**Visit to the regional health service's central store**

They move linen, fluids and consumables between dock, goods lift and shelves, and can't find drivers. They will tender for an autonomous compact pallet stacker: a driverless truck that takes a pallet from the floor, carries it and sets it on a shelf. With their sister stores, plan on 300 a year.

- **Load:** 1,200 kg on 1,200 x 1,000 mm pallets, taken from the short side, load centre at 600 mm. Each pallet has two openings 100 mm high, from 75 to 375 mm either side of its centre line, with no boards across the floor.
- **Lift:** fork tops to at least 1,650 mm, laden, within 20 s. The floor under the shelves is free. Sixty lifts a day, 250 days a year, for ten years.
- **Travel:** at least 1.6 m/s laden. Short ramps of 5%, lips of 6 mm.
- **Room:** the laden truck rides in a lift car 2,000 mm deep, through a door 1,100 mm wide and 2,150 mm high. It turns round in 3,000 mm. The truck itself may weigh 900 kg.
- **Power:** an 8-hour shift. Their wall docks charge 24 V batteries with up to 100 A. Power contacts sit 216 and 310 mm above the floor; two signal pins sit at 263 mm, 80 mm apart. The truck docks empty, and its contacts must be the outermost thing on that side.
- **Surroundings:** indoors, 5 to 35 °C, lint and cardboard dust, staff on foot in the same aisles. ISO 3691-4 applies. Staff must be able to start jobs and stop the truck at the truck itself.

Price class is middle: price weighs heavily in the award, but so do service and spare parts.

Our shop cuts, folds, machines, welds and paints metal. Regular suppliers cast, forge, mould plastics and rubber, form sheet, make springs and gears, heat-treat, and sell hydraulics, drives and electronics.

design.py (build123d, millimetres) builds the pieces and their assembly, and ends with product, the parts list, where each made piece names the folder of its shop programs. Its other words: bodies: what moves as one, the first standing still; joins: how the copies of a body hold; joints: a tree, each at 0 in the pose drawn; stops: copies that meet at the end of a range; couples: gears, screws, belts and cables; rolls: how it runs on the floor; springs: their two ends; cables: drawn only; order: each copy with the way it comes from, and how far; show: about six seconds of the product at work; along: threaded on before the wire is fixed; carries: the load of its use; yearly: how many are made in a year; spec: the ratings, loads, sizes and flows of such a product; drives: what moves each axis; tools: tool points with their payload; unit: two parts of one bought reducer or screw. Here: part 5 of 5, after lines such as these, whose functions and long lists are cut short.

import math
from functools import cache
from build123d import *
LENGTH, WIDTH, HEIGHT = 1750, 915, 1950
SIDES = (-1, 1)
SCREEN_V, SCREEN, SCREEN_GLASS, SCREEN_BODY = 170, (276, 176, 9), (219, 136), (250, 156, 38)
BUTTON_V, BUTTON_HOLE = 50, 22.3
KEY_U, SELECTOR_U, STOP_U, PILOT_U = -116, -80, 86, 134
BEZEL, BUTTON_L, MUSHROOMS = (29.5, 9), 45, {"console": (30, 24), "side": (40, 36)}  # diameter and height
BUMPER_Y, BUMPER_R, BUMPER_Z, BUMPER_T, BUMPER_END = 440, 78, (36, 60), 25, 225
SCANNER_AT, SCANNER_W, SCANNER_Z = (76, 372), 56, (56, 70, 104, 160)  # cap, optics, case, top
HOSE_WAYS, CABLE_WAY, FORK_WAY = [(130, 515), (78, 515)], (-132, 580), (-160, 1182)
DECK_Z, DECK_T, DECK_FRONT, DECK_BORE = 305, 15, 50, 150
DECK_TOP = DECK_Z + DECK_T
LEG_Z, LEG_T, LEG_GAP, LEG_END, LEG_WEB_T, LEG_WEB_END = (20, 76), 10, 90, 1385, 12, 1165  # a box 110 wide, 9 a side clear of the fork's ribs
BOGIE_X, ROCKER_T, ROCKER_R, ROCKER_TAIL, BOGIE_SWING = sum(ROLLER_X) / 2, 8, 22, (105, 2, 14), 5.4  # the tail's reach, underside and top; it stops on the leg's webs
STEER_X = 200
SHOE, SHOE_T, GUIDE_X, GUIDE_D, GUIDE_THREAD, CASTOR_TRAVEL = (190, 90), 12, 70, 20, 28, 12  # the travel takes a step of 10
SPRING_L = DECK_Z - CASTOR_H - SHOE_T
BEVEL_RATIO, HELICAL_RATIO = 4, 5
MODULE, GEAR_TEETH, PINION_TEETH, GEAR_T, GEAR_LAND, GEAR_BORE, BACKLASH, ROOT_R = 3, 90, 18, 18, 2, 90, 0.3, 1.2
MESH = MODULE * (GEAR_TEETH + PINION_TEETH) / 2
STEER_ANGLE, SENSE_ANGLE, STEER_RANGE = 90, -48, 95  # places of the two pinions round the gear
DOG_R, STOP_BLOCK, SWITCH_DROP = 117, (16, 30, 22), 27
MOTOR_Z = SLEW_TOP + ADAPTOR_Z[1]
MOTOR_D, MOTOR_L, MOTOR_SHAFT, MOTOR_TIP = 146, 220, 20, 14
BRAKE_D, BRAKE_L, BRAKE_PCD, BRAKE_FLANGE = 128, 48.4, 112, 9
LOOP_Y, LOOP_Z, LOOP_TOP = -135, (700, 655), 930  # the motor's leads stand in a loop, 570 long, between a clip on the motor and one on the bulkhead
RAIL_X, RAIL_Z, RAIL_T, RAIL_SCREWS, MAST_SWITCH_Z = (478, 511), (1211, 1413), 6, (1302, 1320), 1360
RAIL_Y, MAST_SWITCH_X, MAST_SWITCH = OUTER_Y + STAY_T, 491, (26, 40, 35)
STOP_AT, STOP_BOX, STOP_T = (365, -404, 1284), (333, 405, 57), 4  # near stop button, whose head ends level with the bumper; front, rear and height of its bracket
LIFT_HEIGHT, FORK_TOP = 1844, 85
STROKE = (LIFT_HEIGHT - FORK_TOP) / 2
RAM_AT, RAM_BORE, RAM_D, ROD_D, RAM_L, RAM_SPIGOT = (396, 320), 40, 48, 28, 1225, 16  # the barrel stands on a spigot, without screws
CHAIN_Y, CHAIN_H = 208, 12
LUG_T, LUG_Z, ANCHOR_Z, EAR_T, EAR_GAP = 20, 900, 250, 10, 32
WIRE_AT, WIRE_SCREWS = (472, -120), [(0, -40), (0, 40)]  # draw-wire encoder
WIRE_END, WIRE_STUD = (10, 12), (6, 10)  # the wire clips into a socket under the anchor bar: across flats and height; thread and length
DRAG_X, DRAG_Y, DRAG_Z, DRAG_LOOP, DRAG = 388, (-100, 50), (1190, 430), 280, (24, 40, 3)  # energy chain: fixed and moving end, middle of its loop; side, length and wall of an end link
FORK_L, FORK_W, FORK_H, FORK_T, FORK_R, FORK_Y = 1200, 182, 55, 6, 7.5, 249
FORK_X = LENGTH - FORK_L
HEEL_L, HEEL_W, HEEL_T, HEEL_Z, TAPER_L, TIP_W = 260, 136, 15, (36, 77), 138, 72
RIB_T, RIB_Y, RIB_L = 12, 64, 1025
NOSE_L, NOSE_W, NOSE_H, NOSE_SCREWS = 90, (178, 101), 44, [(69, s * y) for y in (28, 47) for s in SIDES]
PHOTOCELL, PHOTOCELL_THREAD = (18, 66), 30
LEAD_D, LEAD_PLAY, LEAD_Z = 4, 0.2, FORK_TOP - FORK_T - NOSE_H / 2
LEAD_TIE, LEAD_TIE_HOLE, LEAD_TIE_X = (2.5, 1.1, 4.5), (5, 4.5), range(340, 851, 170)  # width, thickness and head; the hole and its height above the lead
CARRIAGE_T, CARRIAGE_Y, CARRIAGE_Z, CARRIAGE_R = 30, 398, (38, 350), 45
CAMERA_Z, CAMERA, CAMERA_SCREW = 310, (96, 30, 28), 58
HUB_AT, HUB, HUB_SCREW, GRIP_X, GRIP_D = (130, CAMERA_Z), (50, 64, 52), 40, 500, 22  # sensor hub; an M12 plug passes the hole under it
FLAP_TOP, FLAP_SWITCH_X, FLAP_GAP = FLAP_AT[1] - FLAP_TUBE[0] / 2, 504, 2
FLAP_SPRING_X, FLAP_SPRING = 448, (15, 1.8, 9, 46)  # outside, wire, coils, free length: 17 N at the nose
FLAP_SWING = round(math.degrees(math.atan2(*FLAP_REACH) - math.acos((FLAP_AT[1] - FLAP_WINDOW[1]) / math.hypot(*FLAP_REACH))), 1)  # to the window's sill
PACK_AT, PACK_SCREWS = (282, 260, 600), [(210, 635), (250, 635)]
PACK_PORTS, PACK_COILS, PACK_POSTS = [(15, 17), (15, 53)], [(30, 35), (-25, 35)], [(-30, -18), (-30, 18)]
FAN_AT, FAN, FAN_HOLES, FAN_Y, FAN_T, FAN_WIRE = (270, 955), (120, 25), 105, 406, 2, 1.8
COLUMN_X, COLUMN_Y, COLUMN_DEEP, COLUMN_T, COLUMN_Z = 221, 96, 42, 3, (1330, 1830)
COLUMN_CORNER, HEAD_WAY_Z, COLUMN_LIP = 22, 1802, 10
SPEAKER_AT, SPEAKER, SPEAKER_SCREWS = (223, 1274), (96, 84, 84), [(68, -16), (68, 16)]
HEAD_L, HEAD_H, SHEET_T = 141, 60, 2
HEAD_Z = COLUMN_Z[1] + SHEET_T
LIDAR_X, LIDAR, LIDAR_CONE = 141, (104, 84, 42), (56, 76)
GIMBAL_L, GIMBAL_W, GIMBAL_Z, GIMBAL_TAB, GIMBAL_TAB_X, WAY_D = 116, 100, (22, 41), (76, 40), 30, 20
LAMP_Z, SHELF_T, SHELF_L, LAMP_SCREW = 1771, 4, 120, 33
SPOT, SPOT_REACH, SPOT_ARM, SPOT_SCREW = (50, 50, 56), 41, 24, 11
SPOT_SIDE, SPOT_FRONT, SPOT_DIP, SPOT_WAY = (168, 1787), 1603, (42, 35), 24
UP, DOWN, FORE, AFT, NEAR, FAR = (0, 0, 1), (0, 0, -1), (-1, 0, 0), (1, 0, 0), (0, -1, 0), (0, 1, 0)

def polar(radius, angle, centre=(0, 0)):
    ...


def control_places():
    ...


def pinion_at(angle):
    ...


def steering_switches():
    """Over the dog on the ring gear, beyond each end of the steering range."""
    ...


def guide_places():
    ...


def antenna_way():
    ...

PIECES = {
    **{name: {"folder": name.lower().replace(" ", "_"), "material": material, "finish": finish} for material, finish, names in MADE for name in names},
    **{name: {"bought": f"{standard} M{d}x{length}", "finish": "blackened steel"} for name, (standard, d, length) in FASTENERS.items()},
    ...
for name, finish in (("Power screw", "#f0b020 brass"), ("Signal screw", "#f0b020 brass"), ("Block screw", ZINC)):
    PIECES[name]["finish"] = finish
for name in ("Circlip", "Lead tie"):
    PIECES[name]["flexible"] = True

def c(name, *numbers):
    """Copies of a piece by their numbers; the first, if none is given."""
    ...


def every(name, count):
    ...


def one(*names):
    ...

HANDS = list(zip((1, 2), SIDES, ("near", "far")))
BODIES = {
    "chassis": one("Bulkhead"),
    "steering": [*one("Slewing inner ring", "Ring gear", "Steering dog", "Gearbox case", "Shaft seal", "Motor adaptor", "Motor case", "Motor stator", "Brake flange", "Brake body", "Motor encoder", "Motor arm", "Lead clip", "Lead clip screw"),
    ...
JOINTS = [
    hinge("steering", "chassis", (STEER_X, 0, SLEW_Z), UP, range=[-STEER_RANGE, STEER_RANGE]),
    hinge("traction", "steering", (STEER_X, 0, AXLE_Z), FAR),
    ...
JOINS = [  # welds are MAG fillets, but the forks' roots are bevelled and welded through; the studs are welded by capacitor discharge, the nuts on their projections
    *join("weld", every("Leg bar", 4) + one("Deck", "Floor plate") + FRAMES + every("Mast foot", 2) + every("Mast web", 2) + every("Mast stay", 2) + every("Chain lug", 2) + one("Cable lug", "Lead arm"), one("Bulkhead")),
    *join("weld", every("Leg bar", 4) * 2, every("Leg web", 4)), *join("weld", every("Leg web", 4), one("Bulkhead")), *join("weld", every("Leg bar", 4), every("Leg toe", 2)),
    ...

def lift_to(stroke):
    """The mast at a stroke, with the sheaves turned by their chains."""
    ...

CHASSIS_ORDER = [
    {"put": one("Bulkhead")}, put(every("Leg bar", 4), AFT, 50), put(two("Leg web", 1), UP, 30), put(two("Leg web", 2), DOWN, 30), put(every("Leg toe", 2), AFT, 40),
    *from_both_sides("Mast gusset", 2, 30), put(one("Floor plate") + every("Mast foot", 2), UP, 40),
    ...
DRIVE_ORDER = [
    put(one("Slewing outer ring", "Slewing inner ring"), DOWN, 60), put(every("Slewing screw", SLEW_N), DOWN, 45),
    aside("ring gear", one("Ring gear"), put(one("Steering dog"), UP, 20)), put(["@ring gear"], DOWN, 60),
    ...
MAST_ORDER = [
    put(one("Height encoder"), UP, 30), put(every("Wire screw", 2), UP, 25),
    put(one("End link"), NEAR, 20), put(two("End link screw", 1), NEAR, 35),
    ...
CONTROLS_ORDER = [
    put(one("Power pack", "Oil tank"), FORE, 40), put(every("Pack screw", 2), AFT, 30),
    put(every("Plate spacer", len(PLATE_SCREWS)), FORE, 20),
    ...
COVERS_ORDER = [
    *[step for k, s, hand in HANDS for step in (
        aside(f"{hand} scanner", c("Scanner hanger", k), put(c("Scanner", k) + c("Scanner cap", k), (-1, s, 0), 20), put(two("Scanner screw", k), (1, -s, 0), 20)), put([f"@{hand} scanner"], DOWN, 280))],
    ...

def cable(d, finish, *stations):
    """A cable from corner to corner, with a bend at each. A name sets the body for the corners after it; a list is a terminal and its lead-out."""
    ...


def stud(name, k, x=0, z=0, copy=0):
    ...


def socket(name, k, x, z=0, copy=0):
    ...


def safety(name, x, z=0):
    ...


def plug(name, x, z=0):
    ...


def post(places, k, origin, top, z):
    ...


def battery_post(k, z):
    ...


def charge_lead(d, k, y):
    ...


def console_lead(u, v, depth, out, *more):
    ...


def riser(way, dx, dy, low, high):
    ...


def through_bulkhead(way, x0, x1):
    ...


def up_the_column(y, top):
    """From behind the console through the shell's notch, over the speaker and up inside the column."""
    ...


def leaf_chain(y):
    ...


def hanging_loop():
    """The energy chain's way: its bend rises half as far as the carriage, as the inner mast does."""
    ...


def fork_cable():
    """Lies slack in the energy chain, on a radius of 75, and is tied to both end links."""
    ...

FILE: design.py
def motor_lead(d, finish, place, source, *end):
    """From a source through the bulkhead's clip, over the free loop and down through the motor's clip. place: its angle in the bundle.
    The 570 between the clips share the steering's twist: 167 degrees a metre at full lock, in torsion cable rated for 180."""
    x, y = polar(4.7 if d == 8 else 7.9, place, (STEER_X, 0))
    r, high = -LOOP_Y / 2 + y, LOOP_TOP + LOOP_Y / 2
    feed = cable(d, finish, *source, (x, LOOP_Y - y, source[-1][2]), (x, LOOP_Y - y, LOOP_Z[1]))
    arch = [["chassis", (x, LOOP_Y - y, high), UP], ["chassis", (x, LOOP_Y / 2, high + r), FAR]]
    tail = cable(d, finish, "steering", (x, y, high), (x, y, LOOP_Z[0] - 35), *end)
    return {**feed, "through": feed["through"] + arch + tail["through"]}


def between_drives(y, x):
    """Up the gap between the traction drive and the pump controller, and out in front of them."""
    return [(322, y, 650), (322, y, 882), (x, y, 882)]


def photocell_lead(s):
    rib, low, nose, z = FORK_Y - RIB_Y - RIB_T, CARRIAGE_Z[0] - 7, LENGTH - TAPER_L, LEAD_Z
    y, tied = s * (rib - 4.5), s * (rib - LEAD_D / 2 - LEAD_PLAY)
    grip = (GRIP_X, HUB_AT[0] + s * 2.2)
    return cable(LEAD_D, SIGNAL, "carriage", (*grip, HUB_AT[1] - HUB[1] / 2), (*grip, 200), (511, grip[1], 160), (511, grip[1], 98), (511, y, 98), (511, y, low), (FORK_X + HEEL_L + 10, y, low), (FORK_X + HEEL_L + 70, tied, z),
                 (FORK_X + LEAD_TIE_X[-1] + 20, tied, z), (nose - 19, y, z), (nose - 19, s * FORK_Y, z), (nose + NOSE_L + 6 - PHOTOCELL[1], s * FORK_Y, z))


def spot_lead(dip, top):
    """From the back of a spot lamp to the height of its cable hole: distance from the wall, and height."""
    out, up = polar(SPOT[2] / 2, dip)
    return [(SPOT_REACH - out, top + up), (SPOT_REACH - SPOT_WAY / math.tan(math.radians(dip)), top + SPOT_WAY)]


BEND = 4.5  # bend radius, in diameters, where there is room
PLUS, MINUS, MOTOR, SIGNAL, DATA, SAFETY, IN_VIEW = "red rubber", "black rubber", "orange rubber", "grey rubber", "green rubber", "yellow rubber", "black rubber"
BUS_Z, BRAKE_TOP = 1000, MOTOR_Z + MOTOR_L + BRAKE_FLANGE + BRAKE_L
SAFETY_SOCKETS = ["far scanner", "steering torque off", "pump torque off", "supply", "height encoder", "steering encoder", "traction torque off", "motor encoder", "near scanner", "touch edge",
                  "top switch", "Ethernet", "console stop", "precharge", "main contactor", "charge contactor", "dock", "near stop", "low switch", "far stop"]

# Supply rails
#   Battery 24 V, 300 A fuse, 35 mm2: fuse, main contactor (350 A), then traction drive (250 A peak), pump controller (130 A) and, through its own 30 A fuse, steering drive (12 A, 30 A peak, 4 mm2).
#   Precharge, 2.6 A at most: from the 20 A fuse through 10 ohm to the drives' capacitors; the main contactor closes only once they are full. The same unit feeds the drives' logic while the key is on.
#   Charge 29 V 100 A, 25 mm2, 125 A fuse at the battery's end: the long contacts reach it through the second contactor, which the safety controller closes once the short contacts report the dock.
#   Logic 24 V 12 A from the converter, behind a 20 A fuse (2.5 mm2) and turned on by the key switch: the output board fuses it for the computer, the safety controller and the Ethernet switch, which feed their own sensors.
# Drives and their cables
#   Traction motor (three 16 mm2 leads) and one output of its encoder: traction drive; its brake, 1.3 A: output board, where a 43 V clamp lets the coil go at once. All six leads pass the free loop.
#   Steering motor and the two limit switches: steering drive. Steering encoder, battery and the three drives: CAN, from the computer.
#   Pump motor, holding valve and lowering valve: pump controller. Two hoses lead to the cylinders.
# Safety controller (ISO 3691-4)
#   It reads speed and direction, steering angle and fork height from the three safety encoders, picks the scanners' fields by them, and passes them and the warning fields to the computer by Ethernet.
#   It allows 2 m/s only bumper first with the low switch on (forks under 305), less as the wheel turns (0.8 m/s2 sideways at most). Forks first, or with the low switch off, it allows 0.3 m/s.
#   The lift slows to a creep by the height encoder, and the top switch ends it. Overspeed, a scanner or the touch edge takes the torque off traction and pump, shuts the valves and cuts the brake's supply; the steering holds until the truck stands.
#   A stop button does the same to all three drives, and drops the main contactor too.
CABLES = [
    *[leaf_chain(s * CHAIN_Y) for s in SIDES],
    {"d": DRAG[0], "finish": "black plastic", "through": hanging_loop()},  # the energy chain, drawn as a round cable
    cable(1, "steel", (*WIRE_AT, LEG_Z[1] + 72), "carriage", (*WIRE_AT, ANCHOR_Z - WIRE_END[1])),
    *[cable(14, "black rubber", (PACK_AT[0] + x, PACK_AT[1] - 80, PACK_AT[2] + z), (PACK_AT[0] + x, y, PACK_AT[2] + z), (PACK_AT[0] + x, y, way), (RAM_AT[0], y, way), (RAM_AT[0], y, LEG_Z[1] + 75),
            (RAM_AT[0], s * (RAM_AT[1] - RAM_D / 2 - 6), LEG_Z[1] + 75)) for (x, z), (y, way), s in zip(PACK_PORTS, HOSE_WAYS, (1, -1))],

    cable(11, PLUS, battery_post(0, 970), stud("Main fuse", 1, 240)),
    cable(11, PLUS, stud("Main fuse", 0, 232), stud("Contactor", 0, 232)),
    cable(11, PLUS, stud("Contactor", 1, 228), (228, -205, 897), (228, -106, 897), stud("Traction drive", 3, 228)),
    cable(11, MINUS, battery_post(1, 945), (248, -170, 945), (248, -160, 895), (226, -133, 860), stud("Traction drive", 4, 226)),
    cable(10, PLUS, stud("Traction drive", 3, z=690), stud("Pump controller", 1, z=690)),
    cable(10, MINUS, stud("Traction drive", 4, z=675), stud("Pump controller", 2, z=675)),
    *[cable(10, MOTOR, stud("Pump controller", k, x, 905), post(PACK_POSTS, k, PACK_AT, PACK_AT[2] + 264, 905)) for k, x in enumerate((215, 180))],
    cable(10, PLUS, charge_lead(12, 1, -372), (200, -365, 250), riser(2, 0, -7, 250, 820), stud("Contactor", 1, 134, copy=1)),
    cable(10, PLUS, stud("Contactor", 0, 235, copy=1), (235, -270, 960), stud("Charge fuse", 1, 250)),
    cable(11, PLUS, stud("Charge fuse", 0, 262), stud("Main fuse", 0, 262)),
    cable(10, MINUS, charge_lead(12, 0, -338), riser(2, 0, 7, 230, 905), (150, -290, 935), battery_post(1, 935)),
    cable(5, PLUS, stud("Pump controller", 1, z=885), stud("Steering fuse", 0, 265)),
    cable(5, PLUS, stud("Steering fuse", 1, 270), socket("Steering drive", 6, 270)),
    cable(5, MINUS, stud("Pump controller", 2, 243, 890), socket("Steering drive", 6, 243, 890)),
    cable(4, PLUS, stud("Main fuse", 0, z=895), stud("Logic fuse", 0, z=895)),
    cable(4, PLUS, stud("Logic fuse", 1, z=BUS_Z), socket("Converter", 0, 270, BUS_Z)),
    cable(4, MINUS, stud("Traction drive", 4, 250, 800), (272, -146, 860), (272, -146, BUS_Z - 12), socket("Converter", 0, 262, BUS_Z - 12)),
    cable(4, PLUS, stud("Logic fuse", 1, 278), socket("Precharge unit", 0, 278, 945)),
    cable(4, PLUS, socket("Precharge unit", 3, 275, 950), stud("Contactor", 1, z=950)),
    *[cable(3, PLUS, socket("Precharge unit", 1, 269, 880), socket(name, k, 269)) for name, k in (("Traction drive", 4), ("Pump controller", 4), ("Steering drive", 5))],
    cable(4, SIGNAL, console_lead(KEY_U, BUTTON_V, BUTTON_L, 30), socket("Converter", 2, 200, 965)),
    cable(6, MINUS, socket("Converter", 1, 250, BUS_Z), plug("supply", 250, BUS_Z + 15)[:2]),

    *[motor_lead(8, MOTOR, place, [*stud("Traction drive", k, 240, 700), (240, -125, LOOP_Z[1] - 45 - 10 * k)], (118, y, LOOP_Z[0] - 35), (118, y, MOTOR_Z + MOTOR_L - 10)) for k, (place, y) in enumerate(((60, 10), (180, 0), (300, -10)))],
    motor_lead(5, SIGNAL, 0, [*socket("Traction drive", 5, 240), (240, -143, 820), (240, -143, LOOP_Z[1] - 26)], (STEER_X + 8, 0, BRAKE_TOP + 28)),
    motor_lead(5, SAFETY, 120, [*safety("motor encoder", 222, 985), (222, -143, 985), (222, -143, LOOP_Z[1] + 45), (246, -143, LOOP_Z[1] + 20), (246, -143, LOOP_Z[1] - 32)], (STEER_X - 4, 7, BRAKE_TOP + 28)),
    motor_lead(5, SIGNAL, 240, [*plug("brake", 252, 868), (252, -143, 868), (252, -143, LOOP_Z[1] - 38)], (STEER_X - 4, -42, LOOP_Z[0] - 35), (STEER_X - 4, -42, BRAKE_TOP)),
    cable(8, MOTOR, (156, MESH, 500), (122, MESH, 500), (122, MESH, 927), socket("Steering drive", 3, 122)),
    cable(4, SIGNAL, post(steering_switches(), 1, (0, 0), DECK_TOP + 55 - SWITCH_DROP, 385), (110, 180, 385), (110, 180, 940), socket("Steering drive", 2, 110)),
    cable(4, SIGNAL, post(steering_switches(), 0, (0, 0), DECK_TOP + 55 - SWITCH_DROP, 395), (320, 108, 395), (135, 108, 395), (135, 185, 395), (135, 185, 950), socket("Steering drive", 1, 135)),
    cable(5, DATA, post([pinion_at(SENSE_ANGLE)], 0, (0, -8), DECK_TOP + 56, 620), *between_drives(0, 262), socket("Traction drive", 0, 262)),
    cable(5, SAFETY, post([pinion_at(SENSE_ANGLE)], 0, (0, 8), DECK_TOP + 56, 605), *between_drives(8, 262), safety("steering encoder", 262, 1010)),
    cable(5, SAFETY, (WIRE_AT[0] - 28, CABLE_WAY[0], 86), (382, CABLE_WAY[0], 86), *through_bulkhead(CABLE_WAY, 382, 325), *between_drives(16, 270), safety("height encoder", 270, 1010)),
    *[cable(5, SIGNAL, (PACK_AT[0] - 115, PACK_AT[1] + y, PACK_AT[2] + z), (x, PACK_AT[1] + y, PACK_AT[2] + z), (x, PACK_AT[1] + y, top), (x, 175, top), socket("Pump controller", k, x))
      for k, ((y, z), x, top) in enumerate(zip(PACK_COILS, (140, 148), (835, 847)))],
    cable(5, DATA, socket("Computer", 5, 245), socket("Traction drive", 3, 245)),
    cable(5, DATA, socket("Traction drive", 1, 245), socket("Pump controller", 5, 245)),
    cable(5, DATA, socket("Pump controller", 2, 235, 960), (235, 309, 960), socket("Steering drive", 0, 235)),
    cable(5, DATA, battery_post(2, BUS_Z - 15), socket("Computer", 10, 215, BUS_Z - 15)),

    cable(5, MINUS, plug("switch", 225), (225, 170, BUS_Z), socket("Ethernet switch", 5, 225, BUS_Z)),
    cable(5, MINUS, plug("safety", 260), safety("supply", 260)),
    cable(5, MINUS, plug("computer", 265), socket("Computer", 0, 265)),
    cable(6, SIGNAL, plug("control", 255), socket("Computer", 3, 255)),
    cable(5, DATA, socket("Computer", 1, 215, BUS_Z - 10), socket("Ethernet switch", 4, 215, BUS_Z - 10)),
    cable(5, DATA, safety("Ethernet", 240, 1015), socket("Ethernet switch", 2, 240, 1015)),
    *[cable(4, SIGNAL, (FAN_AT[0], s * (FAN_Y - FAN_T - FAN[1]), FAN_AT[1]), (FAN_AT[0], s * 358, FAN_AT[1]), (232, s * 358, 975), (232, s * 180, 975), plug(f"{hand} fan", 232)) for _, s, hand in HANDS],

    *[cable(5, SAFETY, (68, s * SCANNER_AT[1], SCANNER_Z[3]), (68, s * SCANNER_AT[1], 215), (68, s * 280, 215), riser(k - 1, 0, 0, 215, 860), (170, s * 195, 965), safety(f"{hand} scanner", 200, 975)) for k, s, hand in HANDS],
    cable(4, SAFETY, (200, BUMPER_T - BUMPER_Y - 9, BUMPER_Z[1]), (200, BUMPER_T - BUMPER_Y - 9, 82), (200, -397, 82), (200, -397, 200), (150, -345, 200), riser(2, -12, 0, 200, 880), (150, -300, 965), safety("touch edge", 190, 985)),
    *[cable(4, SAFETY, charge_lead(8, k, -395), (240, -395, 205 + 10 * k), riser(2, 12, y, 205 + 10 * k, 900), (160, -290, 975), safety("dock", 205, 1005)) for k, y in enumerate((3, -3))],
    cable(4, IN_VIEW, (STOP_AT[0], STOP_AT[1] + BUTTON_L, STOP_AT[2]), (STOP_AT[0], -342, STOP_AT[2]), (STOP_AT[0], -342, 1172), (310, -355, 1172), (255, -355, 1120), (255, -355, 1016), safety("near stop", 255, 1016)),
    cable(4, IN_VIEW, (STOP_AT[0], -STOP_AT[1] - BUTTON_L, STOP_AT[2]), (STOP_AT[0], 342, STOP_AT[2]), (STOP_AT[0], 342, 1172), (310, 355, 1172), (262, 355, 1145), safety("far stop", 262, 1145)),
    *[cable(4, IN_VIEW, (MAST_SWITCH_X - MAST_SWITCH[0] / 2, s * 350, MAST_SWITCH_Z), (416, s * 350, MAST_SWITCH_Z), (416, s * 350, 1180), (310, s * 350, 1180), (245, s * 345, 1120), (245, s * 345, 1008), safety(name, 245, 1008))
      for s, name in zip(SIDES, ("low switch", "top switch"))],
    cable(5, SAFETY, console_lead(STOP_U, BUTTON_V, BUTTON_L, 30), safety("console stop", 220, 985)),
    cable(5, SAFETY, safety("traction torque off", 240, 940), socket("Traction drive", 2, 240, 880)),
    cable(5, SAFETY, safety("pump torque off", 228, 940), socket("Pump controller", 3, 228, 880)),
    cable(5, SAFETY, safety("steering torque off", 255, 985), socket("Steering drive", 4, 255, 985)),
    cable(4, SAFETY, safety("precharge", 258, 992), socket("Precharge unit", 2, 258, 992)),
    *[cable(4, SAFETY, safety(name, x, 1005), socket("Contactor", 0, x, 1005, copy=k)) for k, (name, x) in enumerate((("main contactor", 235), ("charge contactor", 228)))],

    cable(6, DATA, console_lead(0, SCREEN_V - 40, SCREEN_BODY[2], 40), socket("Computer", 2, 235)),
    cable(5, SIGNAL, console_lead(PILOT_U, BUTTON_V, BUTTON_L, 30), socket("Computer", 8, 210, 990)),
    *[cable(3, SIGNAL, console_lead(a + 4, BUTTON_V + 6, BUTTON_L, 14), console_lead(b - 4, BUTTON_V + 6, BUTTON_L, 14)) for a, b in zip(sorted(control_places()), sorted(control_places())[1:])],

    fork_cable(),
    cable(5, DATA, "carriage", (GRIP_X, HUB_AT[0] - HUB[0] / 2, CAMERA_Z), (GRIP_X, CAMERA[0] / 2, CAMERA_Z)),
    cable(4, SIGNAL, "carriage", (FLAP_SWITCH_X, HUB_AT[0] - HUB[0] / 2, HUB_AT[1] - 22), (FLAP_SWITCH_X, 0, HUB_AT[1] - 22), (FLAP_SWITCH_X, 0, FLAP_TOP + FLAP_GAP + 55)),
    *[photocell_lead(s) for s in SIDES],

    cable(6, DATA, socket("Ethernet switch", 3, 250, 1010), (250, 24, 1010), (250, 24, 1110), up_the_column(24, 1760), (243, 0, HEAD_WAY_Z + 4), (LIDAR_X, 0, HEAD_WAY_Z + 4), (LIDAR_X, 0, HEAD_Z + GIMBAL_Z[1] + SHEET_T)),
    cable(5, SIGNAL, plug("lamp", 262), up_the_column(14, HEAD_WAY_Z - 8), (LIDAR_X, 0, HEAD_WAY_Z - 8), (LIDAR_X, 0, LAMP_Z)),
    *[cable(3, SIGNAL, plug("spots", 262), up_the_column(s * 6, 1740), (243, s * 40, HEAD_WAY_Z + 9), (SPOT_SIDE[0], s * 40, SPOT_SIDE[1] + SPOT_WAY),
            [(SPOT_SIDE[0], s * (COLUMN_Y + out), z) for out, z in spot_lead(SPOT_DIP[0], SPOT_SIDE[1])]) for s in SIDES],
    cable(3, SIGNAL, plug("spots", 262), up_the_column(0, SPOT_FRONT + SPOT_WAY), [(COLUMN_X - out, 0, z) for out, z in spot_lead(SPOT_DIP[1], SPOT_FRONT)]),
    *[cable(3, MINUS, socket("Computer", n, 262), up_the_column(y, 1500), (COLUMN_X + antenna_way()[0], s * 60, 1540), *[(COLUMN_X + antenna_way()[0], s * y, antenna_way()[1]) for y in (60, COLUMN_Y)]) for s, n, y in ((-1, 6, -20), (1, 4, -13))],
    cable(4, SIGNAL, socket("Computer", 7, 262), up_the_column(-28, 0)[:2], (326, -28, SPEAKER_AT[1]), (SPEAKER_AT[0] + SPEAKER[2], -28, SPEAKER_AT[1])),
]

product = {
    "name": "Autonomous compact pallet stacker, 1200 kg",
    "yearly": 300,
    "pieces": PIECES,
    "bodies": BODIES,
    "joins": JOINS,
    "joints": JOINTS,
    "stops": [*[{"joint": "inner mast", "at": at, "between": one("Ram rod", "Ram barrel")} for at in (0, STROKE)],
              *[{"joint": f"{hand} castor spring", "at": 0, "between": c("Guide washer", 2 * k) + c("Guide bush", 2 * k + 4)} for k, _, hand in HANDS],
              *[{"joint": f"{hand} castor spring", "at": CASTOR_TRAVEL, "between": c("Castor shoe", k) + c("Guide bush", 2 * k)} for k, _, hand in HANDS],
              *[{"joint": f"{hand} bogie", "at": s * BOGIE_SWING, "between": c("Rocker", 2 * k) + c("Leg web", k + 1 - s)} for k, _, hand in HANDS for s in SIDES],
              *[{"joint": "pallet flap", "at": at, "between": one("Pallet flap", "Carriage plate")} for at in (0, FLAP_SWING)]],
    "couples": [
        {"follows": "layshaft", "drive": "traction", "ratio": BEVEL_RATIO, "between": one("Layshaft", "Wheel shaft"), "unit": True},
        {"follows": "rotor", "drive": "layshaft", "ratio": -HELICAL_RATIO, "between": one("Motor pinion", "Layshaft"), "unit": True},
        {"follows": "steering pinion", "drive": "steering", "ratio": -GEAR_TEETH / PINION_TEETH, "between": one("Steering pinion", "Ring gear")},
        {"follows": "encoder pinion", "drive": "steering", "ratio": -GEAR_TEETH / PINION_TEETH, "between": one("Encoder pinion", "Ring gear")},
        {"follows": "carriage", "drive": "inner mast", "ratio": 1, "cable": True},  # by two leaf chains LH0844, drawn as round cables
    ],
    "springs": [{"copy": f"Castor spring-{k}", "from": [f"{'near' if y < 0 else 'far'} castor spring", (x, y, DECK_Z - SPRING_L)], "to": ["chassis", (x, y, DECK_Z)]} for k, (x, y) in enumerate(guide_places(), 1)]
    + [{"copy": "Flap spring-1", "from": ["pallet flap", (FLAP_SPRING_X, 0, FLAP_TOP)], "to": ["carriage", (FLAP_SPRING_X, 0, ANCHOR_Z)]}],
    "drives": [
        {"joint": "traction", "by": one("Motor stator", "Motor rotor"), "rated": 80, "peak": 240, "speed": 996, "brake": True},
        {"joint": "steering", "by": one("Steering motor", "Steering shaft"), "rated": 130, "peak": 390, "speed": 72},  # 27 N m x 5 x 0.97
        {"joint": "inner mast", "by": one("Ram barrel", "Ram rod"), "rated": 30000, "peak": 35000, "speed": 58, "brake": True},  # two bores of 40 at 120 and 140 bar; the holding valve brakes
    ],
    "tools": [{"on": "Fork blade-1", "at": (FORK_X + FORK_L / 2, 0, FORK_TOP), "payload_kg": 1200}],
    "rolls": {"along": AFT, "wheels": [["traction", "Drive tyre-1"], *[[f"load roller {k}", f"Load roller-{k}"] for k in range(1, 5)], *[[f"{hand} castor wheel", f"Castor wheel-{k}"] for k, _, hand in HANDS]]},
    "carries": [{"on": every("Fork blade", 2), "newtons": 11800}],
    "cables": CABLES,
    "order": CHASSIS_ORDER + DRIVE_ORDER + MAST_ORDER + CONTROLS_ORDER + COVERS_ORDER,
    "show": [
        {"move": {"roll": 500}, "seconds": 1},
        {"move": lift_to(STROKE), "seconds": 2},
        {"move": lift_to(60), "seconds": 1.5},
        {"move": {"steering": 80}, "seconds": 0.5},
        {"move": {"steering": 0}, "seconds": 0.5},
        {"move": {"roll": 0, **lift_to(0)}, "seconds": 1},
    ],
    "spec": {"size": [LENGTH, WIDTH, HEIGHT], "grams": 780000, "volts": 24, "run_hours": 8},
}
